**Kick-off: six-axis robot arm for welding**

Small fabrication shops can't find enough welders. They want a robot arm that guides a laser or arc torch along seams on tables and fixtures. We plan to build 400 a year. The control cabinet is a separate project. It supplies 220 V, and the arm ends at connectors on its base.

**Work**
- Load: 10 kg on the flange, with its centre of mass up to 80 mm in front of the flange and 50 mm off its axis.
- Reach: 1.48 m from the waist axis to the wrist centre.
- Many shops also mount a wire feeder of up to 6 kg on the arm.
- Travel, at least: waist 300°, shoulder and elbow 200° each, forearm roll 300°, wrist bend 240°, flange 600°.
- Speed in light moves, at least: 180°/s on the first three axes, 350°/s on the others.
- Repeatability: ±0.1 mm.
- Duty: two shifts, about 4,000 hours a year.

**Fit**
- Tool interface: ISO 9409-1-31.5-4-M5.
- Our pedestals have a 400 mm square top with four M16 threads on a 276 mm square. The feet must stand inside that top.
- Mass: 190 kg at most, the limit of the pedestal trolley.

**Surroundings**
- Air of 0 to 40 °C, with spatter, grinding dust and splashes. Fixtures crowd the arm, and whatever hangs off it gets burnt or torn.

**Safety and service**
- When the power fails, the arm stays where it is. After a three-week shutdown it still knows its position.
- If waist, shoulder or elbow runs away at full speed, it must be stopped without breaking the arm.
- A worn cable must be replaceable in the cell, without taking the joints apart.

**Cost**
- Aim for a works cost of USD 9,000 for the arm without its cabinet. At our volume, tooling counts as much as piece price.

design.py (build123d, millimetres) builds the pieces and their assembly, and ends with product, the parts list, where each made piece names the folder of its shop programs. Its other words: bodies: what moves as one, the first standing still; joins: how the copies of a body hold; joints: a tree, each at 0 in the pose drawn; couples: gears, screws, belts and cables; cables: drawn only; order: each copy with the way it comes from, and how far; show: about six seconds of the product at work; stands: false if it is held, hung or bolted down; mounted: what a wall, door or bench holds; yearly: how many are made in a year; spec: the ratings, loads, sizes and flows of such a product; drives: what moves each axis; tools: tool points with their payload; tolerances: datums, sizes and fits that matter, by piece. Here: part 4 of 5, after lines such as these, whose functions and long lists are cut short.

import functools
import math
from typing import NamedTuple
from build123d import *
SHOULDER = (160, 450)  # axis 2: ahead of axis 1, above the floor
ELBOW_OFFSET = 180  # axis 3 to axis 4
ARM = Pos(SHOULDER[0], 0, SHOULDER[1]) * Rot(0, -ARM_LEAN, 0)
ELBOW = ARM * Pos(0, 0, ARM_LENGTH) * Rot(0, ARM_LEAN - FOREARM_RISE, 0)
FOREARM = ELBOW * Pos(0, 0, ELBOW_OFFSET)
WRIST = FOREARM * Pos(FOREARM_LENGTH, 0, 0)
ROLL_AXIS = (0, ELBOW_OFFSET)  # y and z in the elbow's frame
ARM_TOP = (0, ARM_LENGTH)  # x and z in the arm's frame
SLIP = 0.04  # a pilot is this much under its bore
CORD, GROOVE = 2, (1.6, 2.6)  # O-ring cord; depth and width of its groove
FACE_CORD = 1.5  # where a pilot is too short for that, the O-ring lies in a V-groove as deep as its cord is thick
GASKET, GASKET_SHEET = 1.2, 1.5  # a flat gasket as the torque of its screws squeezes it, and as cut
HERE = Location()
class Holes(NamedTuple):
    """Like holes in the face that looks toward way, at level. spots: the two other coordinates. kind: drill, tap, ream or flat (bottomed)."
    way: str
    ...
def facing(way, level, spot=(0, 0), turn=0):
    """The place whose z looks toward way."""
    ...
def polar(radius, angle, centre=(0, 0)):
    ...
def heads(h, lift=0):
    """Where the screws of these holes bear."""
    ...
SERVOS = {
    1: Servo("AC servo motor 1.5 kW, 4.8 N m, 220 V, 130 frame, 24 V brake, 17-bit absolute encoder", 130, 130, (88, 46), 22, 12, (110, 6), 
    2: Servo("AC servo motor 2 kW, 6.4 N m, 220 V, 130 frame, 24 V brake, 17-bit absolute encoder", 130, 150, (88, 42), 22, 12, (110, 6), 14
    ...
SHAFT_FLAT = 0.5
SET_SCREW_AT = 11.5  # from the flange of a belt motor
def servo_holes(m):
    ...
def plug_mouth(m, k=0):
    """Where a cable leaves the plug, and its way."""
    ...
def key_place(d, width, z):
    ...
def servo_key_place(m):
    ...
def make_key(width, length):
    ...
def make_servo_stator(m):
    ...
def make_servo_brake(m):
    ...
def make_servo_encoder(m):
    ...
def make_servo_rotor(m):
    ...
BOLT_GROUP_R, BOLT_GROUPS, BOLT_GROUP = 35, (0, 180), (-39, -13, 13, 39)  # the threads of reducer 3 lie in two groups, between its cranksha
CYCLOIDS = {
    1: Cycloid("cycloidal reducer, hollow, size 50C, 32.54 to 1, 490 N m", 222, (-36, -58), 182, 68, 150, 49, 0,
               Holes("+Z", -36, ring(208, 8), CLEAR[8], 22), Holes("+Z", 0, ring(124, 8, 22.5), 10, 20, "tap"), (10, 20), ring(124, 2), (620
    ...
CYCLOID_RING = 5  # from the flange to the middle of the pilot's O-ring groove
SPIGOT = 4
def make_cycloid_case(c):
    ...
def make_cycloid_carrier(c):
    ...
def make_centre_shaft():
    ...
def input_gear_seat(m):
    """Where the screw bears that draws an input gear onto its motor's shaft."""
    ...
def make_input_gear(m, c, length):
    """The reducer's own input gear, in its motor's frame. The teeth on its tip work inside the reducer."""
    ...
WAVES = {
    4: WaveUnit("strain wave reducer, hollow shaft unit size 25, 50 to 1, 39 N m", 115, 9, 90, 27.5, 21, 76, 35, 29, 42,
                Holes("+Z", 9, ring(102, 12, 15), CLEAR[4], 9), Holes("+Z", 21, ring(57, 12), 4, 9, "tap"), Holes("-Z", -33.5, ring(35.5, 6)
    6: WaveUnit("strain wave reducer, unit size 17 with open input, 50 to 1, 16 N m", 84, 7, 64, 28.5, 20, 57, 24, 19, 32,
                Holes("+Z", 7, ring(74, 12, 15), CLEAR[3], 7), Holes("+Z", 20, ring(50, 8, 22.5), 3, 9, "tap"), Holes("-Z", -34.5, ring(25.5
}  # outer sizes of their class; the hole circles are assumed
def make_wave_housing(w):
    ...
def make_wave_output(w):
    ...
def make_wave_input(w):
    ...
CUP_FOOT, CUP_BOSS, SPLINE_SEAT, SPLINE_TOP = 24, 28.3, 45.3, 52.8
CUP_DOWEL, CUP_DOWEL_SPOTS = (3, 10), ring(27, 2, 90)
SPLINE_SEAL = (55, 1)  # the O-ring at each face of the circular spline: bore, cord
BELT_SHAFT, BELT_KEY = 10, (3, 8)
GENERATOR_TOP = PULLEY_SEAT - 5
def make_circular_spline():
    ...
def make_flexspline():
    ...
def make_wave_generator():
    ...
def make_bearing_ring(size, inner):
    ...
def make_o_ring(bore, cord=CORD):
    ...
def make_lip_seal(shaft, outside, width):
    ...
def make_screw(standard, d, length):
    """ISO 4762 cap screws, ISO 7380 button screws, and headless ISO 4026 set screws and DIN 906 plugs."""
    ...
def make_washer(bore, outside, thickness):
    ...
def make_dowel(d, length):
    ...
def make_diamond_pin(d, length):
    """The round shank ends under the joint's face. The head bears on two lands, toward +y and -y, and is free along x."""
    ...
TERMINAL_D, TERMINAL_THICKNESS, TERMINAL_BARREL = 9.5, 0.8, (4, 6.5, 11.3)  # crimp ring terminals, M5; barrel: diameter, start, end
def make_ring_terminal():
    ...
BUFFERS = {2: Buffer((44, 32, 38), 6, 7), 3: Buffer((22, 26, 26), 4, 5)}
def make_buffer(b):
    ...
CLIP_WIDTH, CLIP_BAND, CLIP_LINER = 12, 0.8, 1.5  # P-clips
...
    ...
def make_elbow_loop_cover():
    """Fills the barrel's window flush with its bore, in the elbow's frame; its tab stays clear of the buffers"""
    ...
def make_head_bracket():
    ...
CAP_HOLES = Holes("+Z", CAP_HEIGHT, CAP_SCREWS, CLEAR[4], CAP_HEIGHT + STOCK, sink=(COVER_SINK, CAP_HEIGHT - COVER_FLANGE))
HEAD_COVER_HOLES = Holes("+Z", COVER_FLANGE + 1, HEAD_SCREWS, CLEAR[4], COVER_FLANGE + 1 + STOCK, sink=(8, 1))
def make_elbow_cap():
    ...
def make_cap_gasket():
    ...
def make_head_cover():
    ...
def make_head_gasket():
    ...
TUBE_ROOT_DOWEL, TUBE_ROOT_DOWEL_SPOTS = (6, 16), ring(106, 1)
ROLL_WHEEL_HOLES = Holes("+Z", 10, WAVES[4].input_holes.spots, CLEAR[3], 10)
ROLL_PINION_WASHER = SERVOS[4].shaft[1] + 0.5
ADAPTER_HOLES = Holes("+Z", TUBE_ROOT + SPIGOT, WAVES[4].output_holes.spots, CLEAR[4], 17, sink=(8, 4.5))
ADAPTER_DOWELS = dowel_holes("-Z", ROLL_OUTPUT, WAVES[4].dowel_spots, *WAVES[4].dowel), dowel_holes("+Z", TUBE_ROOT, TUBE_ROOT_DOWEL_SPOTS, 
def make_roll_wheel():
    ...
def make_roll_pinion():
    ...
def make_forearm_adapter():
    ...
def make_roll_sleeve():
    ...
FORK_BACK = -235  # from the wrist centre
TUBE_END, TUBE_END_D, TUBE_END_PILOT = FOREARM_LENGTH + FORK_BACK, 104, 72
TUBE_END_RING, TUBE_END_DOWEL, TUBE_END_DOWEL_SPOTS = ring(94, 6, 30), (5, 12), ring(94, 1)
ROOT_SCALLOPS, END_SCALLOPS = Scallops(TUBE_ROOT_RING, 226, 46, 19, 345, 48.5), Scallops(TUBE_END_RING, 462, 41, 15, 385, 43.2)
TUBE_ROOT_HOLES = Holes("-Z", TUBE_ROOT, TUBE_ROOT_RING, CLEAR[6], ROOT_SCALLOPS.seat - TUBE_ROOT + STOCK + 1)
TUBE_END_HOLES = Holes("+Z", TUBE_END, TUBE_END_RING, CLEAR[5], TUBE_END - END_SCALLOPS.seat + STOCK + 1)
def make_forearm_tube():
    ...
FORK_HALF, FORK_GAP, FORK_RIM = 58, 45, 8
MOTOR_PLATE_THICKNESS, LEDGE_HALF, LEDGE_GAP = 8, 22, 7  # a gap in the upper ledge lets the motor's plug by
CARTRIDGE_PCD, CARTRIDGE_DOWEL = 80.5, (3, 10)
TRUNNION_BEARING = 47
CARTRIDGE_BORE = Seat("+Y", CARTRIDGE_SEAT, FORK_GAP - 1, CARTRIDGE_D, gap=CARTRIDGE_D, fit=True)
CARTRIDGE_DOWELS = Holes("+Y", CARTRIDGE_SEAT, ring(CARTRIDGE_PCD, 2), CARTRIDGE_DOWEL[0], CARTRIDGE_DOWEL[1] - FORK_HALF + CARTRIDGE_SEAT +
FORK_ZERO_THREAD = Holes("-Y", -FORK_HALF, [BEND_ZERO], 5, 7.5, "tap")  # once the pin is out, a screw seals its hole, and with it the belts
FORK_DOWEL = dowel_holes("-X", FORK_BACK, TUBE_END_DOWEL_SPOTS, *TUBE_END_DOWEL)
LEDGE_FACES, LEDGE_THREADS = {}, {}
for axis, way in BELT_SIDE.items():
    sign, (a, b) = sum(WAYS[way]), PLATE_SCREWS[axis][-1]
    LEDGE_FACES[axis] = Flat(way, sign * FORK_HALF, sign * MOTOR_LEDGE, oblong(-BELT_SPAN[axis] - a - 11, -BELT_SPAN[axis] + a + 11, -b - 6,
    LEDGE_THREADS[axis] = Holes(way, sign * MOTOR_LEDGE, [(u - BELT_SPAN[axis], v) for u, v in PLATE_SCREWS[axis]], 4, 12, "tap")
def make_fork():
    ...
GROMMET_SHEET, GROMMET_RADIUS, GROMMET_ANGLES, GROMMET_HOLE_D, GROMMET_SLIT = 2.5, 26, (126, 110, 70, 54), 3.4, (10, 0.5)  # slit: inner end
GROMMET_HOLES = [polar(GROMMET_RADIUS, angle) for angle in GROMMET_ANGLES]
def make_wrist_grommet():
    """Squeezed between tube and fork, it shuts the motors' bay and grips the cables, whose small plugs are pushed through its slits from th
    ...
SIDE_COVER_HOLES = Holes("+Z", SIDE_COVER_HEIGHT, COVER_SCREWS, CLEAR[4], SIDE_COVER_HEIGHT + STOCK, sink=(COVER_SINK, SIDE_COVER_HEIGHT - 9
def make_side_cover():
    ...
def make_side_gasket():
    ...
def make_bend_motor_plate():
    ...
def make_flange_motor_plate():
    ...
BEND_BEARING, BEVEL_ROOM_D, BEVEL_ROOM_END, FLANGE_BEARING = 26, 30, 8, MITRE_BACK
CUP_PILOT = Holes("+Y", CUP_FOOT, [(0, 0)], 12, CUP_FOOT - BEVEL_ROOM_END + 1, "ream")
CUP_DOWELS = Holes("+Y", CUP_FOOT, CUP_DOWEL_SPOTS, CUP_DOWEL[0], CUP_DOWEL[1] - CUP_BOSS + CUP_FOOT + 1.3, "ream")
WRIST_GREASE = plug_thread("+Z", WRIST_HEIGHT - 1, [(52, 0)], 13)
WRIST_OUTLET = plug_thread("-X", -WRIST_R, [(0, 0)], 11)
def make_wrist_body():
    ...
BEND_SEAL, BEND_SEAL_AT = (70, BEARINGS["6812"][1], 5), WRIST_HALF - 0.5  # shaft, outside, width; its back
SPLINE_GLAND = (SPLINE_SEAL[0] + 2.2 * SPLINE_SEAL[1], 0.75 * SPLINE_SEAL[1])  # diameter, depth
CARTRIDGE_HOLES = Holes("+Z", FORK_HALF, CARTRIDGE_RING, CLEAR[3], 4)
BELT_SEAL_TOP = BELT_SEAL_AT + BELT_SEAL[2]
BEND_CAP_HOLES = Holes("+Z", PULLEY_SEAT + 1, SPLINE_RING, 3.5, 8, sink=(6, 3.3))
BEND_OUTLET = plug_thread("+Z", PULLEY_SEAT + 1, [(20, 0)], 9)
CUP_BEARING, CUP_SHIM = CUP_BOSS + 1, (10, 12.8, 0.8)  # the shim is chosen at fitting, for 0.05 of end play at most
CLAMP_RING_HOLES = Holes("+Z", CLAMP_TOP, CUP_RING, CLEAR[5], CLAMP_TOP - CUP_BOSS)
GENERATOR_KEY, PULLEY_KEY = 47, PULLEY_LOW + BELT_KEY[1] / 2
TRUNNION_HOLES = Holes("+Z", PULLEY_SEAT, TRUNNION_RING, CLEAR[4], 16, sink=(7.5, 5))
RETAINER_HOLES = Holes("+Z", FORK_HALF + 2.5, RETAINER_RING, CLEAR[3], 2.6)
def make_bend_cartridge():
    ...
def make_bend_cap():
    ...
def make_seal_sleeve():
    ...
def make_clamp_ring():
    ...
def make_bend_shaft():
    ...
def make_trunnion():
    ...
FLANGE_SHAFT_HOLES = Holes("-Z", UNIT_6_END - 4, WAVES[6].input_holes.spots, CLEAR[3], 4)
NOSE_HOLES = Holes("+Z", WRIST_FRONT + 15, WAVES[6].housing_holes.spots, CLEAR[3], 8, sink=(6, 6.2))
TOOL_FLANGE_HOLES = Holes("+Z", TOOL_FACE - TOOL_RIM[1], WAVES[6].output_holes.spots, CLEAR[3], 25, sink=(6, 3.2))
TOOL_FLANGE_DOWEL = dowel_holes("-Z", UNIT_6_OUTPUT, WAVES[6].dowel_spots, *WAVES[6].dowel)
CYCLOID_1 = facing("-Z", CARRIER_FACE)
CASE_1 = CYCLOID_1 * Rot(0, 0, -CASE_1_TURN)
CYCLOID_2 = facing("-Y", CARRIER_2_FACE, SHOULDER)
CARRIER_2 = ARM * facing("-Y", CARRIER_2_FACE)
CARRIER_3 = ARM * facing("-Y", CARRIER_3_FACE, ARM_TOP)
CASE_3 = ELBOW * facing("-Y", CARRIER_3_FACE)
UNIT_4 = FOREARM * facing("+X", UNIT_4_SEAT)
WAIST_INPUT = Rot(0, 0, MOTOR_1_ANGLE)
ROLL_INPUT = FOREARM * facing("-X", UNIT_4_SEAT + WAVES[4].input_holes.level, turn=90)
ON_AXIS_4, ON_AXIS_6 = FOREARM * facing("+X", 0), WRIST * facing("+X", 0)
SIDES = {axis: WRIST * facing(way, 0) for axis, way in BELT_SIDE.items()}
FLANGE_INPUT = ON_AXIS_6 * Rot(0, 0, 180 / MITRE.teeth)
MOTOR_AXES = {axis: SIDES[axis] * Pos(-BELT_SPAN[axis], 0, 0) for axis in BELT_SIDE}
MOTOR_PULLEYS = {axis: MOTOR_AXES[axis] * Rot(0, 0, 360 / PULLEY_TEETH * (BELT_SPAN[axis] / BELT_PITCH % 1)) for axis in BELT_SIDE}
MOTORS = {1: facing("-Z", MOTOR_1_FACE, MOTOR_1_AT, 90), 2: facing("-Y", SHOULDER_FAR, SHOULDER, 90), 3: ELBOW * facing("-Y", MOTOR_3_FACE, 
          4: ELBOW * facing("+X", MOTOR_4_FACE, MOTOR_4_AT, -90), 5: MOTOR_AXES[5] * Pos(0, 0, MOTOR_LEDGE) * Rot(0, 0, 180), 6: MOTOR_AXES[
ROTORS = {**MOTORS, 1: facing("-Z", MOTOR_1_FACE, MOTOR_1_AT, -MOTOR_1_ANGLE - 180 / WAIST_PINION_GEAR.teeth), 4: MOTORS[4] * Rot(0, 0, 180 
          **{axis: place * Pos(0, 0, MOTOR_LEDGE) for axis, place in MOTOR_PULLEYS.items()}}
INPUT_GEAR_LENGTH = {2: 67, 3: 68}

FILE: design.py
BOARD = HATCH * Pos(*BOARD_AT, PANEL_THICKNESS + STANDOFF)
CELL_CLIP_PLACE = HATCH * Pos(*CELL_CLIP, PANEL_THICKNESS) * Rot(0, 0, 90)
BLOCK = ARM * facing("-Y", BLOCK_SEAT, BLOCK_AT)
PLATES = [ARM * facing("-Y", ARM_PLATE_SEAT, spot) for spot in ARM_PLATES]
CAP = ELBOW * facing("+Y", BARREL_FAR + GASKET)
HEAD_COVER = ELBOW * facing("-X", HEAD_BACK - GASKET, turn=180)
SIDE_COVERS = {axis: side * Pos(0, 0, FORK_HALF + GASKET) for axis, side in SIDES.items()}
UNDER = Pos(0, 0, -(GASKET + GASKET_SHEET) / 2)  # a gasket under its cover
BUFFER_PLACES = {2: [heads(h)[0] for h in SHOULDER_BUFFER_THREADS], 3: [ARM * heads(h)[0] for h in ELBOW_BUFFER_THREADS]}
FLOOR_PLATE = Pos(0, 0, FLOOR_LEDGE - FLOOR_SHEET)
ARM_BRACKET, HEAD_BRACKET = ARM * facing("-Y", ARM_FLOOR, BLOCK_AT), ELBOW * facing("+X", HEAD_BRACKET_AT, ROLL_AXIS)
SOCKETS = {"Arm": [ARM_BRACKET * facing("+Y", 0, spot) for spot in ARM_SOCKETS], "Head": [HEAD_BRACKET * Pos(*spot) for spot in HEAD_SOCKETS]}
CONDUIT_D, CONDUIT_BORE, CONDUIT_BEND = 11.5, 8.4, 24
POWER_BUNDLE, ENCODER_BUNDLE, ARM_BUNDLE, WRIST_BUNDLE = 17, 12, 15, 10
NUT_CLIPS = {name: ARM * facing("-Y", ARM_FLOOR, spot, turn) for name, spot, turn in zip(("Arm root clip", "Arm top clip"), ARM_CLIP_HOLES.spots, (204, 0))}
CLIPS = {  # bundle, place, body
    "Base motor clip": (POWER_BUNDLE, heads(BASE_CLIPS)[0] * Rot(0, 0, 90), "base"), "Base encoder clip": (ENCODER_BUNDLE, heads(BASE_CLIPS)[1] * Rot(0, 0, -90), "base"),
    "Cell clip": (CELL_CLIP_D, CELL_CLIP_PLACE, "base"), "Tray clip": (CONDUIT_D, heads(TRAY_CLIP)[0] * Rot(0, 0, 180), "turret"),
    "Shoulder motor clip": (CONDUIT_D, heads(MOTOR_2_CLIP)[0], "turret"), "Turret arm clip": (ARM_BUNDLE, heads(TRUNK_CLIP)[0] * Rot(0, 0, 40), "turret"),
    **{name: (ARM_BUNDLE, place, "arm") for name, place in NUT_CLIPS.items()}, "Elbow clip": (WRIST_BUNDLE, ELBOW * heads(ELBOW_CLIP)[0], "elbow")}
EARTHS = {  # place of the ring terminal, body
    "Panel": (PANEL * heads(PANEL_EARTH_THREAD)[0], "base"), "Base": (heads(BASE_EARTH)[0] * Rot(0, 0, 180), "base"), "Arm": (ARM * heads(ARM_EARTH)[0] * Rot(0, 0, -90), "arm")}
WASHERS = {"Earth washer": (5.3, 11, 1.2), "Hub washer": (8.4, 15, 1.6), "Elbow carrier washer": (8.4, 15, 1.6), "Roll pinion washer": (4.3, 16, 1.2), "Pulley washer": (4.3, 12, 1),
           "Elbow case washer": (6.4, 11, 1.6), "Tube root washer": (6.4, 11, 1.6), "Tube end washer": (5.3, 9, 1)}
TUBE_ROOT_SEATS, TUBE_END_SEATS = TUBE_ROOT_HOLES._replace(way="+Z", level=ROOT_SCALLOPS.seat), TUBE_END_HOLES._replace(way="-Z", level=END_SCALLOPS.seat)
CASE_3_SEATS = CASE_3_SINKS._replace(level=CASE_3_SINKS.level - CASE_3_SINKS.depth)
WASHER_PLACES = {name: [frame * place for place in heads(holes)] for name, frame, holes in (
    ("Hub washer", ARM, HUB_BOLTS), ("Elbow carrier washer", ARM, TOP_BOLTS), ("Elbow case washer", ELBOW, CASE_3_SEATS), ("Tube root washer", ON_AXIS_4, TUBE_ROOT_SEATS), ("Tube end washer", ON_AXIS_4, TUBE_END_SEATS))}
SCREW_CAPS = [ARM * facing("-Y", TOP_BOLTS.level - WASHERS["Elbow carrier washer"][2] - CYCLOIDS[3].carrier_holes.d, ARM_TOP, middle) for middle in BOLT_GROUPS]


class Dowels(NamedTuple):
    body: str
    size: tuple
    frame: Location
    holes: Holes
    piece: str  # that they are driven into, m6 or p6 in H7
    pilot: tuple = ()  # if given, they are diamond pins: the pilot at this spot centres the joint, and they only keep it from turning

    @property
    def places(self):
        """Each goes nearly to the bottom of its hole. A diamond pin is pressed in with its free way toward the pilot."""
        places = heads(self.holes, 1 - self.holes.depth)
        if self.pilot:
            centre = facing(self.holes.way, self.holes.level, self.pilot)
            ways = [(place.inverse() * centre).position for place in places]
            places = [place * Rot(0, 0, math.degrees(math.atan2(way.Y, way.X))) for place, way in zip(places, ways)]
        return [self.frame * place for place in places]

DOWELS = {  # they clock each joint, and share the torque of an emergency stop with its screws
    "Waist dowel": Dowels("base", CYCLOIDS[1].dowel, HERE, CARRIER_DOWELS, "Base", CARRIER_SEAT.centre),
    "Shoulder dowel": Dowels("arm", CYCLOIDS[2].dowel, ARM, HUB_DOWELS, "Lower arm", HUB_PILOT.centre),
    "Elbow dowel": Dowels("arm", CYCLOIDS[3].dowel, ARM, TOP_DOWELS, "Lower arm", TOP_PILOT.centre),
    "Adapter dowel": Dowels("forearm", WAVES[4].dowel, ON_AXIS_4, ADAPTER_DOWELS[0], "Forearm adapter", (0, 0)),
    "Tube root dowel": Dowels("forearm", TUBE_ROOT_DOWEL, ON_AXIS_4, ADAPTER_DOWELS[1], "Forearm adapter"), "Tube end dowel": Dowels("forearm", TUBE_END_DOWEL, WRIST, FORK_DOWEL, "Fork"),
    "Cartridge dowel": Dowels("forearm", CARTRIDGE_DOWEL, WRIST, CARTRIDGE_DOWELS, "Fork", CARTRIDGE_BORE.centre),
    "Flexspline dowel": Dowels("wrist", CUP_DOWEL, WRIST, CUP_DOWELS, "Wrist body", CUP_PILOT.spots[0]),
    "Tool flange dowel": Dowels("flange", WAVES[6].dowel, ON_AXIS_6, TOOL_FLANGE_DOWEL, "Tool flange", (0, 0))}


def lifted(place, z):
    return place * Pos(0, 0, z)


class Screws(NamedTuple):
    body: str
    standard: str
    d: float
    length: float
    places: list


def cap_screws(body, d, length, frame, holes, lift=0, standard="ISO4762"):
    return Screws(body, standard, d, length, [frame * place for place in heads(holes, lift)])


def button_screws(*words, **more):
    return cap_screws(*words, **more, standard="ISO7380")


def set_screw(axis, body):
    tip = SERVOS[axis].shaft[0] / 2 - SHAFT_FLAT
    length = math.floor(10 - tip)
    return Screws(body, "ISO4026", 4, length, [MOTOR_PULLEYS[axis] * facing("+X", tip + length, (0, MOTOR_LEDGE + SET_SCREW_AT))])


def plug(body, frame, thread, lift=0):
    return Screws(body, "DIN906", 8, 8, [frame * place for place in heads(thread, lift)])


def washered(body, d, length, washer):
    return Screws(body, "ISO4762", d, length, [lifted(place, WASHERS[washer][2]) for place in WASHER_PLACES[washer]])


def buffer_screws(axis, body, length):
    return Screws(body, "ISO4762", BUFFERS[axis].screw, length, [lifted(place, BUFFERS[axis].seat) for place in BUFFER_PLACES[axis]])


# Screws are set in thread locker, which also seals those that end in a grease room, and the one in the zero hole; earth screws go in dry. Those of the reducers are class 12.9,
# and the reducers' output faces are sealed with anaerobic flange sealant, which leaves metal on metal.
# The covers on the lower arm and on the elbow's cable window are bedded in silicone sealant. The parts list names none of these
# Friction alone holds 1000 N m at the elbow's carrier (8 x 24 kN x 0.15 x 35 mm), and on axis 5, 130 at the flexspline and 275 at the cartridge (12 x 3.8 kN x 0.15 x 40 mm).
SCREWS = {
    "Panel screw": button_screws("base", 5, 16, PANEL, PANEL_HOLES),
    "Connector screw": Screws("base", "ISO4762", 4, 10, [PANEL * Pos(*spot) * place for name, spot in CONNECTORS.items() for place in heads(CONNECTOR_HOLES[name])]),
    "Floor plate screw": button_screws("base", 4, 8, HERE, FLOOR_THREADS, FLOOR_SHEET),
    "Hatch screw": button_screws("base", 4, 12, HATCH, HATCH_HOLES),
    "Stop pin screw": Screws("base", "ISO4026", 8, 30, [facing("+Y", (STOP_PIN_D - SLIP) / 2 + 30, STOP_PIN_THREAD.spots[0])]),
    "Standoff screw": button_screws("base", 3, 10, HATCH, HATCH_BOARD_HOLES),
    "Board screw": button_screws("base", 3, 5, BOARD, BOARD_HOLES),
    **{f"{name} earth screw": Screws(body, "ISO4762", 5, 8, [lifted(place, TERMINAL_THICKNESS + WASHERS["Earth washer"][2])]) for name, (place, body) in EARTHS.items()},
    "Waist sleeve screw": cap_screws("base", 5, 12, HERE, WAIST_SLEEVE_HOLES),
    "Waist carrier screw": cap_screws("base", 10, 30, HERE, CARRIER_BOLTS),
    "Waist case screw": cap_screws("turret", 8, 40, CASE_1, CYCLOIDS[1].case_holes),
    "Waist wheel screw": cap_screws("waist input", 6, 20, WAIST_INPUT, WAIST_WHEEL_HOLES),
    "Waist pinion screw": Screws("waist rotor", "ISO4762", 6, 20, [lifted(ROTORS[1], PINION_CAP.outside[0][1])]),
    "Waist motor screw": cap_screws("turret", 8, 25, MOTORS[1], servo_holes(SERVOS[1])),
    "Waist grease plug": plug("turret", HERE, WAIST_GREASE[0]),
    "Waist outlet plug": plug("base", HERE, WAIST_OUTLET[0]),
    "Shoulder buffer screw": buffer_screws(2, "turret", 16),
    "Shoulder case screw": cap_screws("turret", 6, 30, CYCLOID_2, CYCLOIDS[2].case_holes),
    "Shoulder input screw": Screws("shoulder rotor", "ISO4762", 6, 20, [lifted(ROTORS[2], input_gear_seat(SERVOS[2]))]),
    "Shoulder motor screw": cap_screws("turret", 8, 25, MOTORS[2], servo_holes(SERVOS[2])),
    "Shoulder grease plug": plug("turret", HERE, SHOULDER_GREASE[0]),
    "Shoulder outlet plug": plug("arm", ARM, SHOULDER_OUTLET[0], -0.5),
    "Shoulder hub screw": washered("arm", 8, 60, "Hub washer"),
    "Elbow buffer screw": buffer_screws(3, "arm", 12),
    "Arm plate screw": Screws("arm", "ISO7380", 4, 10, [plate * place for plate in PLATES for place in heads(ARM_PLATE_HOLES)]),
    "Arm block screw": cap_screws("arm", 5, 70, ARM, BLOCK_BOLTS),
    "Arm bracket screw": button_screws("arm", 4, 8, ARM, ARM_BRACKET_THREADS, BRACKET_SHEET),
    "Elbow carrier screw": washered("arm", 8, 80, "Elbow carrier washer"),
    "Loop cover screw": Screws("elbow", "ISO7380", 4, 8, [ELBOW * heads(h)[0] for h in LOOP_COVER_HOLES]),
    "Head bracket screw": button_screws("elbow", 4, 8, ELBOW, HEAD_BRACKET_THREADS, BRACKET_SHEET),
    "Elbow case screw": washered("elbow", 6, 35, "Elbow case washer"),
    "Elbow input screw": Screws("elbow rotor", "ISO4762", 5, 20, [lifted(ROTORS[3], input_gear_seat(SERVOS[3]))]),
    "Elbow motor screw": cap_screws("elbow", 6, 20, MOTORS[3], servo_holes(SERVOS[3])),
    "Elbow grease plug": plug("elbow", ELBOW, ELBOW_GREASE[0]),
    "Elbow outlet plug": plug("arm", ARM, ELBOW_OUTLET[0], -1.5),
    "Elbow cap screw": cap_screws("elbow", 4, 16, CAP, CAP_HOLES),
    "Head cover screw": cap_screws("elbow", 4, 16, HEAD_COVER, HEAD_COVER_HOLES),
    "Roll motor screw": cap_screws("elbow", 5, 16, MOTORS[4], servo_holes(SERVOS[4])),
    "Roll pinion screw": Screws("roll rotor", "ISO4762", 4, 10, [lifted(ROTORS[4], ROLL_PINION_WASHER + WASHERS["Roll pinion washer"][2])]),
    "Roll wheel screw": cap_screws("roll input", 3, 16, ROLL_INPUT, ROLL_WHEEL_HOLES),
    "Roll reducer screw": cap_screws("elbow", 4, 16, UNIT_4, WAVES[4].housing_holes),
    "Roll grease plug": plug("elbow", ELBOW, ROLL_GREASE),
    "Roll outlet plug": plug("elbow", ELBOW, ROLL_OUTLET),
    "Adapter screw": cap_screws("forearm", 4, 20, ON_AXIS_4, ADAPTER_HOLES),
    "Tube root screw": washered("forearm", 6, 40, "Tube root washer"),
    "Tube end screw": washered("forearm", 5, 20, "Tube end washer"),
    "Bend motor screw": cap_screws("forearm", 5, 14, MOTORS[5], servo_holes(SERVOS[5])),
    "Flange motor screw": cap_screws("forearm", 4, 12, MOTORS[6], servo_holes(SERVOS[6])),
    "Bend plate screw": button_screws("forearm", 4, 16, WRIST, LEDGE_THREADS[5], MOTOR_PLATE_THICKNESS),
    "Flange plate screw": button_screws("forearm", 4, 16, WRIST, LEDGE_THREADS[6], MOTOR_PLATE_THICKNESS),
    "Bend set screw": set_screw(5, "bend rotor"),
    "Flange set screw": set_screw(6, "flange rotor"),
    "Zero hole screw": cap_screws("forearm", 5, 6, WRIST, FORK_ZERO_THREAD),
    "Far cover screw": cap_screws("forearm", 4, 16, SIDE_COVERS[5], SIDE_COVER_HOLES),
    "Near cover screw": cap_screws("forearm", 4, 16, SIDE_COVERS[6], SIDE_COVER_HOLES),
    "Cartridge screw": cap_screws("forearm", 3, 12, SIDES[5], CARTRIDGE_HOLES),
    "Circular spline screw": cap_screws("forearm", 3, 16, SIDES[5], BEND_CAP_HOLES),
    "Retainer screw": button_screws("forearm", 3, 8, SIDES[6], RETAINER_HOLES),
    "Flexspline screw": cap_screws("wrist", 5, 20, SIDES[5], CLAMP_RING_HOLES),
    "Bend pulley screw": Screws("bend input", "ISO7380", 4, 8, [lifted(SIDES[5], PULLEY_WASHER + WASHERS["Pulley washer"][2])]),
    "Cross pulley screw": Screws("cross shaft", "ISO7380", 4, 8, [lifted(SIDES[6], PULLEY_WASHER + WASHERS["Pulley washer"][2])]),
    "Trunnion screw": cap_screws("wrist", 4, 20, SIDES[6], TRUNNION_HOLES),
    "Wrist grease plug": plug("wrist", WRIST, WRIST_GREASE),
    "Wrist outlet plug": plug("wrist", WRIST, WRIST_OUTLET),
    "Bend outlet plug": plug("forearm", SIDES[5], BEND_OUTLET, 2),
    "Flange shaft screw": cap_screws("flange input", 3, 10, FLANGE_INPUT, FLANGE_SHAFT_HOLES),
    "Nose screw": cap_screws("wrist", 3, 16, ON_AXIS_6, NOSE_HOLES),
    "Tool flange screw": cap_screws("flange", 3, 30, ON_AXIS_6, TOOL_FLANGE_HOLES),
    **{f"{name} screw": Screws(body, "ISO7380", 5, 8, [lifted(place, CLIP_LEG)]) for name, (_, place, body) in CLIPS.items() if name not in NUT_CLIPS},
    "Arm clip screw": button_screws("arm", 5, 12, ARM, ARM_CLIP_HOLES)}


def screws(name):
    s = SCREWS[name]
    return [(place, make_screw(s.standard, s.d, s.length)) for place in s.places]


def dowels(name):
    s = DOWELS[name]
    return [(place, make_diamond_pin(*s.size) if s.pilot else make_dowel(*s.size)) for place in s.places]


def mitre_pin(shaft):
    return shaft * facing("+X", -MITRE_PIN[1] / 2, (0, MITRE_PIN[2]))


def case_ring(place, c):
    return lifted(place, c.flange[1] - CYCLOID_RING)


MOTOR_RINGS = {1: (SERVOS[1].pilot[0], CORD), 2: (SERVOS[2].pilot[0], CORD), 3: (MOTOR_3_GROOVE.bore, FACE_CORD), 4: (MOTOR_4_GROOVE.bore, FACE_CORD)}  # bore, cord


def pilot_ring(axis):
    return lifted(MOTORS[axis], 0.4 * MOTOR_RINGS[axis][1])


def unit_ring(place):
    return lifted(place, -0.4 * CORD)


def facing_in(place, z):
    """Where a lip seal's back lies, with its lip toward the wrist's middle."""
    return lifted(place, z) * Rot(180, 0, 0)


# ---------------------------------------------------------------- harness
X, Y, Z = Vector(1, 0, 0), Vector(0, 1, 0), Vector(0, 0, 1)


def via(body, frame, *stations):
    """Stations (place, heading) of a link, in the robot's frame."""
    return [(body, (frame * Pos(at)).position, ((frame * Pos(way)).position - frame.position).normalized()) for at, way in stations]


def around(centre, radius, angle, y, sense, climb=0, spread=0):
    """A station in the gallery round a level axis; sense is 1 toward growing angles."""
    (x, z), (u, w), (a, b) = polar(radius, angle, centre), polar(sense, angle + 90), polar(spread, angle)
    return (x, y, z), (u + a, climb, w + b)


def u_turn(bodies, centre, apex, levels, radii):
    """Half a circle from one level to the other, wrapped round an axis of the lower arm; it is entered toward falling angles."""
    middle, reach, out = sum(levels) / 2, (levels[0] - levels[1]) / 2, []
    for k, r in enumerate(radii):
        along, up = polar(1, 45 * k)
        spread = (radii[k + 1] - radii[k - 1]) / (abs(reach) * math.pi / 2) if 0 < k < 4 else 0
        out += via(bodies[k > 2], ARM, around(centre, r, apex + math.degrees(abs(reach) * (1 - up) / r), middle + reach * along, -along, -math.copysign(up, reach), spread))
    return out


def clipped(name, sense):
    d, place, body = CLIPS[name]
    return via(body, place, *((clip_loop(d) + Vector(0, end * sense * CLIP_WIDTH / 2, 0), (0, sense, 0)) for end in (-1, 1)))


def plugged(axis, body, k):
    """The end of a motor's power lead (k = 0) or encoder cable (1). On the small motors they share a plug."""
    m = SERVOS[axis]
    mouth, way = plug_mouth(m, k % len(m.plugs))
    return via(body, MOTORS[axis], (mouth + way.cross(Y) * (0 if len(m.plugs) > 1 else 4.4 * k - 2.2), -way))


def gripped(k):
    return via("forearm", WRIST, *(((FORK_BACK + x, *GROMMET_HOLES[k]), X) for x in (1, 9)))


def terminal(name):
    place, body = EARTHS[name]
    d, _, end = TERMINAL_BARREL
    return via(body, place, ((end - 1, 0, d / 2), -X))


def strand(stations, spot, up=Z, before=()):
    """One cable of a bundle; spot is its place beside and above the first station, and is carried along without twist, and back through the stations before."""
    def carried(run):
        out, offset = [], side * spot[0] + run[0][2].cross(side) * spot[1]
        for (_, _, last), (body, at, way) in zip(run[:1] + run, run):
            offset -= (last + way) * (offset.dot(way) / (1 + last.dot(way)))
            out.append((body, at + offset, way))
        return out

    side = up.cross(stations[0][2]).normalized()
    return carried([stations[0], *before[::-1]])[:0:-1] + carried(stations)


def parted(bracket, k):
    """Where a cable ends in its socket, and where it goes on from the plug."""
    return [via("arm" if bracket == "Arm" else "elbow", SOCKETS[bracket][k], ((0, 0, z), Z)) for z in (SOCKET_BACK, PLUG_BACK)]


def doubled_back(start, end):
    """Half a circle from a station, and straight on to one that heads the other way."""
    (body, a, way), (_, b, _) = start, end
    chord = b - a - way * (b - a).dot(way)
    return [(body, a + chord / 2 + way * chord.length / 2, chord.normalized()), (body, a + chord, -way), end]


def conduit_way(axis, clip, start, before, after):
    """From inside the turret through a clip to a motor's plug, in straights and bends; before and after: y of the corners at either side of the clip."""
    (x, _, z), (_, mouth, way) = clipped(clip, 1)[0][1], plugged(axis, "turret", 0)[0]
    corners = [Vector(start), Vector(x, before, z), Vector(x, after, z), mouth - way * 30, mouth]
    ways = [(b - a).normalized() for a, b in zip(corners, corners[1:])]
    stations = [(corners[0], ways[0])]
    for at, a, b in zip(corners[1:], ways, ways[1:]):
        half = math.radians(a.get_angle(b)) / 2
        stations += [(at - a * CONDUIT_BEND * math.tan(half), a), (at + (b - a).normalized() * CONDUIT_BEND * (1 / math.cos(half) - 1), a + b), (at + b * CONDUIT_BEND * math.tan(half), b)]
    return via("turret", HERE, *stations, (mouth, way))


def make_conduit(axis):
    """Its corrugations are left smooth"""
    points = [at for _, at, _ in CONDUITS[axis]]
    with BuildPart() as conduit:
        with BuildLine():
            for k in range(0, len(points), 3):
                Line(*points[k:k + 2])
                if points[k + 2:]:
                    ThreePointArc(*points[k + 1:k + 4])
        with BuildSketch(Plane(points[0], z_dir=CONDUITS[axis][0][2])):
            Circle(CONDUIT_D / 2)
            Circle(CONDUIT_BORE / 2, mode=Mode.SUBTRACT)
        sweep()
    return conduit.part


def cable(d, stations, finish="black rubber"):
    return {"d": d, "finish": finish, "through": [[body, [round(v, 2) for v in at], [round(v, 3) for v in way]] for body, at, way in stations]}


INSERT_FACE = PANEL.position.X + CONNECTOR_INSIDE


def up_the_waist(y):
    return via("base", HERE, ((-172, 1.4 * y, 15), X), ((-75, y, 13), X), ((-28, y, 12.5), X), ((5, y, 45), Z)) + via("turret", HERE, ((3, y, 194), Z))


def service_loop(name, out, held):
    """Behind the panel each trunk runs out across the box and back through its clip, so that the wired panel can be drawn 200 mm off."""
    (y, z), x, (x_back, _, back) = CONNECTORS[name], BOX_FRONT - 24, held[0][1]
    return via("base", HERE, ((INSERT_FACE, y, z), X), ((x, y - 30, z + (out - z) / 4), (0, -3, math.copysign(1, out - z))), ((x, -50, out), -Y), ((x, -86, out), -Y),
               (((x + x_back) / 2, -86 - abs(back - out) / 2, (out + back) / 2), (0, 0, back - out)), ((x_back, -86, back), Y)) + held


# At shoulder and elbow the bundle lies round the hub, turns back in a U and returns in the next link's gallery; the U rolls on by half of the joint's turn.
# There it is 15 x 12 mm, wears a greased braided sleeve, and rolls on milled walls and acetal in ways of 16 to 22 mm. The encoder cables, of robot grade,
# lie on the outside of each U, at a radius of 30 mm (7.5 diameters) or more; the loose cores of the power leads lie inside them.
SHOULDER_LEGS, ELBOW_LEGS = (LINER_AT - LINER_WEB - 6, HUB_WEB + 6), (HUB_WEB + 6, CARRIER_3_FACE - CYCLOIDS[3].flange[0] - 6.5)
SHOULDER_LOOP = (via("turret", HERE, *(around(SHOULDER, 73.5, angle, SHOULDER_LEGS[0], -1) for angle in (224, 168, 112, 55)))
                 + u_turn(("turret", "arm"), (0, 0), -36.5, SHOULDER_LEGS, (73.5, 73, 69.7, 68, 67.5))
                 + via("arm", ARM, around((0, 0), 67, 25, SHOULDER_LEGS[1] + 1, 1, 0.06), around((0, 0), 67, 62, -101, 1, 0.14), ((2, -98, 88), (-2, 0, 3.2)), ((-15, -99, 126), (-1, -0.1, 2)))
                 + clipped("Arm root clip", -1))
ELBOW_LOOP = (via("arm", ARM, *(around(ARM_TOP, 51.3, angle, ELBOW_LEGS[0], -1) for angle in (185, 127, 68, 10)))
              + u_turn(("arm", "elbow"), ARM_TOP, -80, ELBOW_LEGS, (51.3, 53, 57.5, 61.7, 62))
              + via("elbow", ELBOW, around((0, 0), 62, -10, ELBOW_LEGS[1], 1), ((61, -43, 26), Z)))
POWER_LOOP = service_loop("Power", 22, clipped("Base motor clip", -1))
TRUNKS = [
    POWER_LOOP + via("base", HERE, ((-245, -42, 75), (1, 4, -0.4)), ((-221, -16, 58), (2, 0.8, -3)), ((-207, -12, 31), (1, 0, -1.5))) + up_the_waist(-8),
    service_loop("Encoder", 128, clipped("Base encoder clip", 1)) + via("base", HERE, ((-241, -10, 92), (1, 5, -0.6)), ((-221, 12, 62), (1, 0.2, -3)), ((-207, 13, 31), (1, 0, -1.4))) + up_the_waist(9)]
TO_SHOULDER = via("turret", HERE, ((20, -24, 240), (4, -7, 5))) + clipped("Turret arm clip", -1) + via("turret", HERE, ((106, -53, 322), (3, 0.3, 4.5)), ((120, -50, 366), (0, 0.03, 1)))
TO_ELBOW = clipped("Arm top clip", 1) + via("arm", ARM, ((-55, -107.5, 520), (0.12, 0, 1)))
HEAD_TRUNK = via("elbow", ELBOW, ((52, -41, 90), (-1, 0, 5))) + clipped("Elbow clip", -1) + via("elbow", ELBOW, ((17, -32, 208), -X))
FOREARM_TRUNK = via("elbow", ELBOW, ((MOTOR_4_FACE, 0, ELBOW_OFFSET), X)) + via("forearm", FOREARM, ((TUBE_END - 60, 0, 0), X))
# Outside the turret the power leads of motors 1 and 2 run in conduit, right up to their plugs; the encoder cables, whose jackets are wound there in silicone-coated glass tape, are tied along it.
CONDUITS = {1: conduit_way(1, "Tray clip", (-28, -22, 224), -32, 28), 2: conduit_way(2, "Shoulder motor clip", (34, 20, 240), 52, 127)}
BRANCHES = {
    1: CONDUITS[1][:5], 2: CONDUITS[2][:7],
    3: via("elbow", ELBOW, ((60, -39, 46), (0.3, 1, 2.2)), ((62, -14, 64), Y), ((58, 14, 59), (-1, 6, -1.3)), ((45.5, 38, 44.5), (-1, 1.5, -1)), ((34.5, 66, 34.5), Y)),
    4: via("elbow", ELBOW, ((66, -40, 62), (0, 1, 3)), ((58, 12, 90), (0, 1, 0.15)), ((54, 36, 114), Z))}

# For each axis, its power lead and its encoder cable: diameter, place in the base's trunk, in the loops and in its own branch, and its sockets in arm and head
LEADS = {
    1: [(7, (0, 3.6), None, None, ()), (4, polar(4, 0), None, (0, 10.2), ())],
    2: [(7, (0, -3.6), None, None, ()), (4, polar(4, 60), None, (10.2, 0), ())],
    3: [(4.5, (5.5, 0), (0, -0.5), (2.2, 0), (5,)), (4, polar(4, 120), (-2, 3.3), (-2.2, 0), (7,))],
    4: [(4, (-5.2, 0), (-4, -2.8), (2.1, 0), (4,)), (4, polar(4, 180), (-5.3, 1), (-2.1, 0), (6,))],
    5: [(3.5, (5.3, 4.1), (3.9, -2.6), polar(2.8, 45), (1, 3)), (4, polar(4, 240), (2, 3.3), polar(2.8, 135), (3, 1))],
    6: [(3.5, (-5.3, -4.1), (0.9, -4.5), polar(2.8, 225), (0, 0)), (4, polar(4, 300), (5.3, 1), polar(2.8, 315), (2, 2))]}
MOTOR_BODIES = {1: "turret", 2: "turret", 3: "elbow", 4: "elbow", 5: "forearm", 6: "forearm"}
BOARD_PLUGS = {"J1": (0, 14), "J2": (16, -6), "J3": (16, 6)}  # cell, and backup of axes 1 to 2 and 3 to 6
PLUG_PITCH, EARTH_WIRE = 2.5, 2.4


def motor_lead(axis, k):
    """Its lengths from connector to connector. Each is changed on its own, with the links in place: the new one is drawn in behind the old."""
    d, in_base, in_loop, in_branch, sockets = LEADS[axis][k]
    runs, end = [strand(TRUNKS[k], in_base)], plugged(axis, MOTOR_BODIES[axis], k)
    if not in_loop:
        return [cable(d, runs[0] + (strand(BRANCHES[axis], in_branch) + end if k else CONDUITS[axis]))]
    socket, plug = parted("Arm", sockets[0])
    runs = [runs[0] + strand(SHOULDER_LOOP, in_loop, Y, TO_SHOULDER) + socket, plug + strand(ELBOW_LOOP, in_loop, -Y, TO_ELBOW) + strand(BRANCHES.get(axis, HEAD_TRUNK), in_branch)]
    if sockets[1:]:
        socket, plug = parted("Head", sockets[1])
        runs = [runs[0], runs[1] + doubled_back(runs[1][-1], socket[0]), plug + strand(FOREARM_TRUNK, in_branch) + gripped(2 * (axis - 5) + k)]
    return [cable(d, run) for run in (*runs[:-1], runs[-1] + end)]


def backup_lead(stations, plug, pole):
    """A wire of the encoders' backup, to a plug of the board."""
    end = Vector(*BOARD_PLUGS[plug], BOARD_THICKNESS) + X * PLUG_PITCH * pole
    return cable(1.3, stations + via("base", BOARD, (end, -Z)), "black plastic" if pole else "red plastic")


def from_cell(pole):
    x, _, z = clip_loop(CELL_CLIP_D)
    return via("base", CELL_CLIP_PLACE, ((x, CELL_LENGTH / 2, z + 3 * pole), Y), ((x + 18, CELL_LENGTH / 2 + 6, 26 + 2 * pole), X))


def from_encoder_connector(k):
    """With slack for taking the hatch off."""
    u, v = CONNECTORS["Encoder"]
    return via("base", PANEL, ((u - 36, v - 4 + 2.5 * k, CONNECTOR_INSIDE), Z), ((u - 52, v - 8 + 2.5 * k, 31), (-1, -0.6, 0)), ((-22, 54 + 2 * k, 26), -X), ((-44, 76 + 2 * k, 29), (-0.3, 1, 0)))


POWER_U, POWER_V = CONNECTORS["Power"]
HARNESS = [
    *(length for axis in LEADS for k in (0, 1) for length in motor_lead(axis, k)),
    cable(EARTH_WIRE, via("base", PANEL, ((POWER_U - 35, POWER_V + 8, CONNECTOR_INSIDE), Z), ((POWER_U - 32, POWER_V + 19, 27), Y), ((POWER_U - 38, 76, 14), (-1, 0, -1))) + terminal("Panel"), "green plastic"),
    cable(EARTH_WIRE, strand(POWER_LOOP, (-5.3, 4.1)) + via("base", HERE, ((BOX_FRONT - 30, 20, 74), Y)) + terminal("Base"), "green plastic"),
    cable(EARTH_WIRE, strand(TRUNKS[0], (5, -4)) + strand(SHOULDER_LOOP, (-1.9, -5.4), Y, TO_SHOULDER) + via("arm", ARM, ((-37, -100, 236), (0.2, 0, 1))) + terminal("Arm"), "green plastic"),
    *(backup_lead(from_cell(pole), "J1", pole) for pole in (0, 1)),
    *(backup_lead(from_encoder_connector(2 * k + pole), name, pole) for k, name in enumerate(("J2", "J3")) for pole in (0, 1))]


if __name__ == "__main__":
    assembly = Compound(children=[
        HERE * make_base(),  # Base-1
        lifted(PANEL, PANEL_THICKNESS + GASKET) * UNDER * make_panel_gasket(),  # Panel gasket-1
        PANEL * make_connector_panel(),  # Connector panel-1
        PANEL * Pos(*CONNECTORS["Power"]) * make_connector("Power"),  # Power connector-1
        PANEL * Pos(*CONNECTORS["Encoder"]) * make_connector("Encoder"),  # Encoder connector-1
        lifted(HATCH, PANEL_THICKNESS + GASKET) * UNDER * make_hatch_gasket(),  # Hatch gasket-1
        HATCH * make_battery_hatch(),  # Battery hatch-1
        *[place * screw for place, screw in screws("Hatch screw")],  # Hatch screw
        *[BOARD * Pos(*spot, -STANDOFF) * make_standoff() for spot in BOARD_HOLES.spots],  # Standoff
        BOARD * make_battery_board(),  # Battery board-1
        CELL_CLIP_PLACE * Pos(clip_loop(CELL_CLIP_D)) * Rot(90, 0, 0) * make_cell(),  # Cell-1
        *[place * make_ring_terminal() for place, _ in EARTHS.values()],  # Earth terminal
        *[lifted(place, TERMINAL_THICKNESS) * make_washer(*WASHERS["Earth washer"]) for place, _ in EARTHS.values()],  # Earth washer
        *[place * screw for place, screw in screws("Panel screw")],  # Panel screw
        *[place * screw for place, screw in screws("Connector screw")],  # Connector screw
        *[place * screw for place, screw in screws("Standoff screw")],  # Standoff screw
        *[place * screw for place, screw in screws("Board screw")],  # Board screw
        *[place * screw for place, screw in screws("Panel earth screw")],  # Panel earth screw
        *[place * screw for place, screw in screws("Base earth screw")],  # Base earth screw
        *[place * screw for place, screw in screws("Arm earth screw")],  # Arm earth screw
        CLIPS["Cell clip"][1] * make_clip_band(CLIPS["Cell clip"][0]),  # Cell clip-1
        CLIPS["Cell clip"][1] * make_clip_liner(CLIPS["Cell clip"][0]),  # Cell clip liner-1
        *[place * screw for place, screw in screws("Cell clip screw")],  # Cell clip screw
        CLIPS["Base motor clip"][1] * make_clip_band(CLIPS["Base motor clip"][0]),  # Base motor clip-1
        CLIPS["Base motor clip"][1] * make_clip_liner(CLIPS["Base motor clip"][0]),  # Base motor clip liner-1
        *[place * screw for place, screw in screws("Base motor clip screw")],  # Base motor clip screw
        CLIPS["Base encoder clip"][1] * make_clip_band(CLIPS["Base encoder clip"][0]),  # Base encoder clip-1
        CLIPS["Base encoder clip"][1] * make_clip_liner(CLIPS["Base encoder clip"][0]),  # Base encoder clip liner-1
        *[place * screw for place, screw in screws("Base encoder clip screw")],  # Base encoder clip screw
        Pos(*WAIST_STOP) * make_stop_pin(),  # Stop pin-1
        FLOOR_PLATE * make_floor_plate(),  # Floor plate-1
        *[place * screw for place, screw in screws("Floor plate screw")],  # Floor plate screw
        *[place * screw for place, screw in screws("Stop pin screw")],  # Stop pin screw
        *[place * screw for place, screw in screws("Waist outlet plug")],  # Waist outlet plug
        *[place * dowel for place, dowel in dowels("Waist dowel")],  # Waist dowel
        HERE * make_waist_sleeve(),  # Waist sleeve-1
        lifted(HERE, SLEEVE_RING_AT) * make_o_ring(SLEEVE_RING),  # Waist sleeve O-ring-1
        *[place * screw for place, screw in screws("Waist sleeve screw")],  # Waist sleeve screw
        CYCLOID_1 * make_cycloid_carrier(CYCLOIDS[1]),  # Waist reducer carrier-1
        CASE_1 * make_cycloid_case(CYCLOIDS[1]),  # Waist reducer case-1
        WAIST_INPUT * make_centre_shaft(),  # Waist reducer input-1
        case_ring(CASE_1, CYCLOIDS[1]) * make_o_ring(CYCLOIDS[1].body - 2 * CORD),  # Waist reducer O-ring-1
        WAIST_INPUT * make_waist_wheel(),  # Waist wheel-1
        *[place * screw for place, screw in screws("Waist carrier screw")],  # Waist carrier screw
        *[place * screw for place, screw in screws("Waist case screw")],  # Waist case screw
        *[place * screw for place, screw in screws("Waist wheel screw")],  # Waist wheel screw
        facing("-Z", WAIST_BEARING_SEAT.floor) * make_bearing_ring("6812", False),  # Waist input bearing outer ring-1
        facing("-Z", WAIST_BEARING_SEAT.floor) * make_bearing_ring("6812", True),  # Waist input bearing inner ring-1
        facing("-Z", WAIST_SEAL_SEAT.floor) * make_lip_seal(SLEEVE_D, WAIST_SEAL_SEAT.d, 8),  # Waist seal-1
        HERE * make_turret(),  # Turret-1
        MOTORS[1] * make_servo_stator(SERVOS[1]),  # Waist motor stator-1
        MOTORS[1] * make_servo_brake(SERVOS[1]),  # Waist motor brake-1
        MOTORS[1] * make_servo_encoder(SERVOS[1]),  # Waist motor encoder-1
        ROTORS[1] * make_servo_rotor(SERVOS[1]),  # Waist motor rotor-1
        ROTORS[1] * servo_key_place(SERVOS[1]) * make_key(*SERVOS[1].key),  # Waist motor key-1
        pilot_ring(1) * make_o_ring(*MOTOR_RINGS[1]),  # Waist motor O-ring-1
        *[place * screw for place, screw in screws("Waist motor screw")],  # Waist motor screw
        ROTORS[1] * make_waist_pinion(),  # Waist pinion-1
        ROTORS[1] * make_pinion_cap(),  # Pinion cap-1
        *[place * screw for place, screw in screws("Waist pinion screw")],  # Waist pinion screw
        *[place * screw for place, screw in screws("Waist grease plug")],  # Waist grease plug
        CLIPS["Tray clip"][1] * make_clip_band(CLIPS["Tray clip"][0]),  # Tray clip-1
        CLIPS["Tray clip"][1] * make_clip_liner(CLIPS["Tray clip"][0]),  # Tray clip liner-1
        *[place * screw for place, screw in screws("Tray clip screw")],  # Tray clip screw
        CLIPS["Shoulder motor clip"][1] * make_clip_band(CLIPS["Shoulder motor clip"][0]),  # Shoulder motor clip-1
        CLIPS["Shoulder motor clip"][1] * make_clip_liner(CLIPS["Shoulder motor clip"][0]),  # Shoulder motor clip liner-1
        *[place * screw for place, screw in screws("Shoulder motor clip screw")],  # Shoulder motor clip screw
        CLIPS["Turret arm clip"][1] * make_clip_band(CLIPS["Turret arm clip"][0]),  # Turret arm clip-1
        CLIPS["Turret arm clip"][1] * make_clip_liner(CLIPS["Turret arm clip"][0]),  # Turret arm clip liner-1
        *[place * screw for place, screw in screws("Turret arm clip screw")],  # Turret arm clip screw
        HERE * make_conduit(1),  # Waist motor conduit-1
        HERE * make_conduit(2),  # Shoulder motor conduit-1
        CYCLOID_2 * make_cycloid_case(CYCLOIDS[2]),  # Shoulder reducer case-1
        CARRIER_2 * make_cycloid_carrier(CYCLOIDS[2]),  # Shoulder reducer carrier-1
        ROTORS[2] * make_input_gear(SERVOS[2], CYCLOIDS[2], INPUT_GEAR_LENGTH[2]),  # Shoulder reducer input-1
        case_ring(CYCLOID_2, CYCLOIDS[2]) * make_o_ring(CYCLOIDS[2].body - 2 * CORD),  # Shoulder reducer O-ring-1
        MOTORS[2] * make_servo_stator(SERVOS[2]),  # Shoulder motor stator-1
        MOTORS[2] * make_servo_brake(SERVOS[2]),  # Shoulder motor brake-1
        MOTORS[2] * make_servo_encoder(SERVOS[2]),  # Shoulder motor encoder-1
        ROTORS[2] * make_servo_rotor(SERVOS[2]),  # Shoulder motor rotor-1
        ROTORS[2] * servo_key_place(SERVOS[2]) * make_key(*SERVOS[2].key),  # Shoulder motor key-1
        pilot_ring(2) * make_o_ring(*MOTOR_RINGS[2]),  # Shoulder motor O-ring-1
        *[place * screw for place, screw in screws("Shoulder motor screw")],  # Shoulder motor screw
        *[place * screw for place, screw in screws("Shoulder case screw")],  # Shoulder case screw
        facing("-Y", LINER_AT, SHOULDER) * make_loop_liner(),  # Loop liner-1
        *[place * screw for place, screw in screws("Shoulder input screw")],  # Shoulder input screw
        *[place * screw for place, screw in screws("Shoulder grease plug")],  # Shoulder grease plug
        *[place * screw for place, screw in screws("Shoulder outlet plug")],  # Shoulder outlet plug
        ARM * make_lower_arm(),  # Lower arm-1
        ARM * facing("-Y", COVER_2_SEAT) * make_shoulder_cover(),  # Shoulder cover-1
        ARM * facing("-Y", HUB_WINDOW.floor) * make_shoulder_loop_cover(),  # Shoulder loop cover-1
        BLOCK * make_arm_block(),  # Arm block-1
        *[place * make_arm_plate() for place in PLATES],  # Arm plate
        *[place * make_washer(*WASHERS["Hub washer"]) for place in WASHER_PLACES["Hub washer"]],  # Hub washer
        *[place * dowel for place, dowel in dowels("Shoulder dowel")],  # Shoulder dowel
        *[place * dowel for place, dowel in dowels("Elbow dowel")],  # Elbow dowel
        *[place * screw for place, screw in screws("Shoulder hub screw")],  # Shoulder hub screw
        *[place * screw for place, screw in screws("Arm plate screw")],  # Arm plate screw
        *[place * screw for place, screw in screws("Arm block screw")],  # Arm block screw
        ARM_BRACKET * make_arm_bracket(),  # Arm bracket-1
        *[place * screw for place, screw in screws("Arm bracket screw")],  # Arm bracket screw
        *[place * make_socket() for place in SOCKETS["Arm"]],  # Arm socket
        *[place * make_plug() for place in SOCKETS["Arm"]],  # Arm plug
        NUT_CLIPS["Arm root clip"] * make_clip_band(ARM_BUNDLE, True),  # Arm root clip-1
        NUT_CLIPS["Arm root clip"] * make_clip_liner(ARM_BUNDLE),  # Arm root clip liner-1
        NUT_CLIPS["Arm top clip"] * make_clip_band(ARM_BUNDLE, True),  # Arm top clip-1
        NUT_CLIPS["Arm top clip"] * make_clip_liner(ARM_BUNDLE),  # Arm top clip liner-1
        *[place * screw for place, screw in screws("Arm clip screw")],  # Arm clip screw
        *[place * make_buffer(BUFFERS[2]) for place in BUFFER_PLACES[2]],  # Shoulder buffer
        *[place * make_buffer(BUFFERS[3]) for place in BUFFER_PLACES[3]],  # Elbow buffer
        *[place * screw for place, screw in screws("Shoulder buffer screw")],  # Shoulder buffer screw
        *[place * screw for place, screw in screws("Elbow buffer screw")],  # Elbow buffer screw
        CARRIER_3 * make_cycloid_carrier(CYCLOIDS[3]),  # Elbow reducer carrier-1
        CASE_3 * make_cycloid_case(CYCLOIDS[3]),  # Elbow reducer case-1
        ROTORS[3] * make_input_gear(SERVOS[3], CYCLOIDS[3], INPUT_GEAR_LENGTH[3]),  # Elbow reducer input-1
        case_ring(CASE_3, CYCLOIDS[3]) * make_o_ring(CYCLOIDS[3].body - 2 * CORD),  # Elbow reducer O-ring-1
        ELBOW * make_elbow_housing(),  # Elbow housing-1
        MOTORS[3] * make_servo_stator(SERVOS[3]),  # Elbow motor stator-1
        MOTORS[3] * make_servo_brake(SERVOS[3]),  # Elbow motor brake-1
        MOTORS[3] * make_servo_encoder(SERVOS[3]),  # Elbow motor encoder-1
        ROTORS[3] * make_servo_rotor(SERVOS[3]),  # Elbow motor rotor-1
        ROTORS[3] * servo_key_place(SERVOS[3]) * make_key(*SERVOS[3].key),  # Elbow motor key-1
        pilot_ring(3) * make_o_ring(*MOTOR_RINGS[3]),  # Elbow motor O-ring-1
        *[place * screw for place, screw in screws("Elbow motor screw")],  # Elbow motor screw
        CAP * UNDER * make_cap_gasket(),  # Cap gasket-1
        CAP * make_elbow_cap(),  # Elbow cap-1
        *[place * make_washer(*WASHERS["Elbow carrier washer"]) for place in WASHER_PLACES["Elbow carrier washer"]],  # Elbow carrier washer
        *[place * screw for place, screw in screws("Elbow carrier screw")],  # Elbow carrier screw
        *[place * make_elbow_screw_cap() for place in SCREW_CAPS],  # Elbow screw cap
        ELBOW * make_elbow_loop_cover(),  # Elbow loop cover-1
        *[place * screw for place, screw in screws("Loop cover screw")],  # Loop cover screw
        *[place * make_washer(*WASHERS["Elbow case washer"]) for place in WASHER_PLACES["Elbow case washer"]],  # Elbow case washer
        *[place * screw for place, screw in screws("Elbow case screw")],  # Elbow case screw
        *[place * screw for place, screw in screws("Elbow input screw")],  # Elbow input screw
        *[place * screw for place, screw in screws("Elbow grease plug")],  # Elbow grease plug
        *[place * screw for place, screw in screws("Elbow outlet plug")],  # Elbow outlet plug
        *[place * screw for place, screw in screws("Elbow cap screw")],  # Elbow cap screw
        CLIPS["Elbow clip"][1] * make_clip_band(CLIPS["Elbow clip"][0]),  # Elbow clip-1
        CLIPS["Elbow clip"][1] * make_clip_liner(CLIPS["Elbow clip"][0]),  # Elbow clip liner-1
        *[place * screw for place, screw in screws("Elbow clip screw")],  # Elbow clip screw
        HEAD_BRACKET * make_head_bracket(),  # Head bracket-1
        *[place * screw for place, screw in screws("Head bracket screw")],  # Head bracket screw
        *[place * make_socket() for place in SOCKETS["Head"]],  # Head socket
        *[place * make_plug() for place in SOCKETS["Head"]],  # Head plug
        MOTORS[4] * make_servo_stator(SERVOS[4]),  # Roll motor stator-1
        MOTORS[4] * make_servo_brake(SERVOS[4]),  # Roll motor brake-1
        MOTORS[4] * make_servo_encoder(SERVOS[4]),  # Roll motor encoder-1
        ROTORS[4] * make_servo_rotor(SERVOS[4]),  # Roll motor rotor-1
        ROTORS[4] * servo_key_place(SERVOS[4]) * make_key(*SERVOS[4].key),  # Roll motor key-1
        pilot_ring(4) * make_o_ring(*MOTOR_RINGS[4]),  # Roll motor O-ring-1
        *[place * screw for place, screw in screws("Roll motor screw")],  # Roll motor screw
        ROTORS[4] * make_roll_pinion(),  # Roll pinion-1
        lifted(ROTORS[4], ROLL_PINION_WASHER) * make_washer(*WASHERS["Roll pinion washer"]),  # Roll pinion washer-1
        ROLL_INPUT * make_roll_wheel(),  # Roll wheel-1
        UNIT_4 * make_wave_housing(WAVES[4]),  # Roll reducer housing-1
        UNIT_4 * make_wave_output(WAVES[4]),  # Roll reducer output-1
        UNIT_4 * Rot(0, 0, 90) * make_wave_input(WAVES[4]),  # Roll reducer input-1
        unit_ring(UNIT_4) * make_o_ring(WAVES[4].body),  # Roll reducer O-ring-1
        lifted(ON_AXIS_4, MOTOR_4_FACE) * make_lip_seal(ROLL_SLEEVE_D, ROLL_SEAL_SEAT.d, 7),  # Roll seal-1
        HEAD_COVER * UNDER * make_head_gasket(),  # Head gasket-1
        HEAD_COVER * make_head_cover(),  # Head cover-1
        *[place * screw for place, screw in screws("Roll pinion screw")],  # Roll pinion screw
        *[place * screw for place, screw in screws("Roll wheel screw")],  # Roll wheel screw
        *[place * screw for place, screw in screws("Roll reducer screw")],  # Roll reducer screw
        *[place * screw for place, screw in screws("Roll grease plug")],  # Roll grease plug
        *[place * screw for place, screw in screws("Roll outlet plug")],  # Roll outlet plug
        *[place * screw for place, screw in screws("Head cover screw")],  # Head cover screw
        ON_AXIS_4 * make_forearm_adapter(),  # Forearm adapter-1
        ON_AXIS_4 * make_roll_sleeve(),  # Roll sleeve-1
        ON_AXIS_4 * make_forearm_tube(),  # Forearm tube-1
        WRIST * make_fork(),  # Fork-1
        lifted(ON_AXIS_4, TUBE_END + SPIGOT + 1 - GROMMET_SHEET / 2) * make_wrist_grommet(),  # Wrist grommet-1
        *[place * screw for place, screw in screws("Adapter screw")],  # Adapter screw
        *[place * dowel for place, dowel in dowels("Adapter dowel")],  # Adapter dowel
        *[place * dowel for place, dowel in dowels("Tube root dowel")],  # Tube root dowel
        *[place * dowel for place, dowel in dowels("Tube end dowel")],  # Tube end dowel
        *[place * make_washer(*WASHERS["Tube root washer"]) for place in WASHER_PLACES["Tube root washer"]],  # Tube root washer
        *[place * make_washer(*WASHERS["Tube end washer"]) for place in WASHER_PLACES["Tube end washer"]],  # Tube end washer
        *[place * screw for place, screw in screws("Tube root screw")],  # Tube root screw
        *[place * screw for place, screw in screws("Tube end screw")],  # Tube end screw
        *[place * screw for place, screw in screws("Zero hole screw")],  # Zero hole screw
        *[place * UNDER * make_side_gasket() for place in SIDE_COVERS.values()],  # Side gasket
        *[place * make_side_cover() for place in SIDE_COVERS.values()],  # Side cover
        *[place * screw for place, screw in screws("Far cover screw")],  # Far cover screw
        *[place * screw for place, screw in screws("Near cover screw")],  # Near cover screw
        MOTORS[5] * make_servo_stator(SERVOS[5]),  # Bend motor stator-1
        MOTORS[5] * make_servo_brake(SERVOS[5]),  # Bend motor brake-1
        MOTORS[5] * make_servo_encoder(SERVOS[5]),  # Bend motor encoder-1
        ROTORS[5] * make_servo_rotor(SERVOS[5]),  # Bend motor rotor-1
        *[place * screw for place, screw in screws("Bend motor screw")],  # Bend motor screw
        lifted(MOTOR_AXES[5], MOTOR_LEDGE) * make_bend_motor_plate(),  # Bend motor plate-1
        MOTOR_PULLEYS[5] * make_pulley(SERVOS[5].shaft[0], False),  # Bend motor pulley-1
        SIDES[5] * make_belt(5),  # Bend belt-1
        *[place * screw for place, screw in screws("Bend plate screw")],  # Bend plate screw
        *[place * screw for place, screw in screws("Bend set screw")],  # Bend set screw
        MOTORS[6] * make_servo_stator(SERVOS[6]),  # Flange motor stator-1
        MOTORS[6] * make_servo_brake(SERVOS[6]),  # Flange motor brake-1
        MOTORS[6] * make_servo_encoder(SERVOS[6]),  # Flange motor encoder-1
        ROTORS[6] * make_servo_rotor(SERVOS[6]),  # Flange motor rotor-1
        *[place * screw for place, screw in screws("Flange motor screw")],  # Flange motor screw
        lifted(MOTOR_AXES[6], MOTOR_LEDGE) * make_flange_motor_plate(),  # Flange motor plate-1
        MOTOR_PULLEYS[6] * make_pulley(SERVOS[6].shaft[0], False),  # Flange motor pulley-1
        SIDES[6] * make_belt(6),  # Flange belt-1
        *[place * screw for place, screw in screws("Flange plate screw")],  # Flange plate screw
        *[place * screw for place, screw in screws("Flange set screw")],  # Flange set screw
        *[side * make_pulley(BELT_SHAFT, True) for side in SIDES.values()],  # Driven pulley
        *[side * make_seal_sleeve() for side in SIDES.values()],  # Seal sleeve
        *[facing_in(side, BELT_SEAL_TOP) * make_lip_seal(*BELT_SEAL) for side in SIDES.values()],  # Belt shaft seal
        *[lifted(side, PULLEY_WASHER) * make_washer(*WASHERS["Pulley washer"]) for side in SIDES.values()],  # Pulley washer

        *[side * key_place(BELT_SHAFT, BELT_KEY[0], z) * make_key(*BELT_KEY) for side, z in ((SIDES[5], PULLEY_KEY), (SIDES[6], PULLEY_KEY), (SIDES[5], GENERATOR_KEY))],  # Shaft key
        *[place * screw for place, screw in screws("Bend pulley screw")],  # Bend pulley screw
        *[place * screw for place, screw in screws("Cross pulley screw")],  # Cross pulley screw
        WRIST * make_wrist_body(),  # Wrist body-1
        lifted(SIDES[5], BEND_BEARING) * make_bearing_ring("6812", False),  # Bend bearing outer ring-1
        lifted(SIDES[5], BEND_BEARING) * make_bearing_ring("6812", True),  # Bend bearing inner ring-1
        SIDES[5] * make_bend_cartridge(),  # Bend cartridge-1
        facing_in(SIDES[5], BEND_SEAL_AT) * make_lip_seal(*BEND_SEAL),  # Bend seal-1
        *[lifted(SIDES[5], z) * make_o_ring(*SPLINE_SEAL) for z in (SPLINE_SEAT - SPLINE_GLAND[1] / 2, SPLINE_TOP + SPLINE_GLAND[1] / 2)],  # Spline O-ring
        lifted(SIDES[5], CUP_BEARING - CUP_SHIM[2]) * make_washer(*CUP_SHIM),  # Cup bearing shim-1
        *[place * dowel for place, dowel in dowels("Flexspline dowel")],  # Flexspline dowel
        SIDES[5] * make_circular_spline(),  # Bend circular spline-1
        SIDES[5] * make_flexspline(),  # Bend flexspline-1
        SIDES[5] * make_wave_generator(),  # Bend wave generator-1
        SIDES[5] * make_clamp_ring(),  # Clamp ring-1
        SIDES[5] * make_bend_shaft(),  # Bend shaft-1
        SIDES[5] * make_bend_cap(),  # Bend cap-1
        lifted(SIDES[5], CUP_BEARING) * make_bearing_ring("686", False),  # Cup bearing outer ring-1
        lifted(SIDES[5], CUP_BEARING) * make_bearing_ring("686", True),  # Cup bearing inner ring-1
        lifted(SIDES[5], GENERATOR_TOP) * make_bearing_ring("6800", False),  # Cap bearing outer ring-1
        lifted(SIDES[5], GENERATOR_TOP) * make_bearing_ring("6800", True),  # Cap bearing inner ring-1
        *[place * screw for place, screw in screws("Cartridge screw")],  # Cartridge screw
        *[place * dowel for place, dowel in dowels("Cartridge dowel")],  # Cartridge dowel
        *[place * screw for place, screw in screws("Flexspline screw")],  # Flexspline screw
        *[place * screw for place, screw in screws("Circular spline screw")],  # Circular spline screw
        SIDES[6] * make_trunnion(),  # Trunnion-1
        lifted(SIDES[6], TRUNNION_BEARING) * make_bearing_ring("6810", False),  # Trunnion bearing outer ring-1
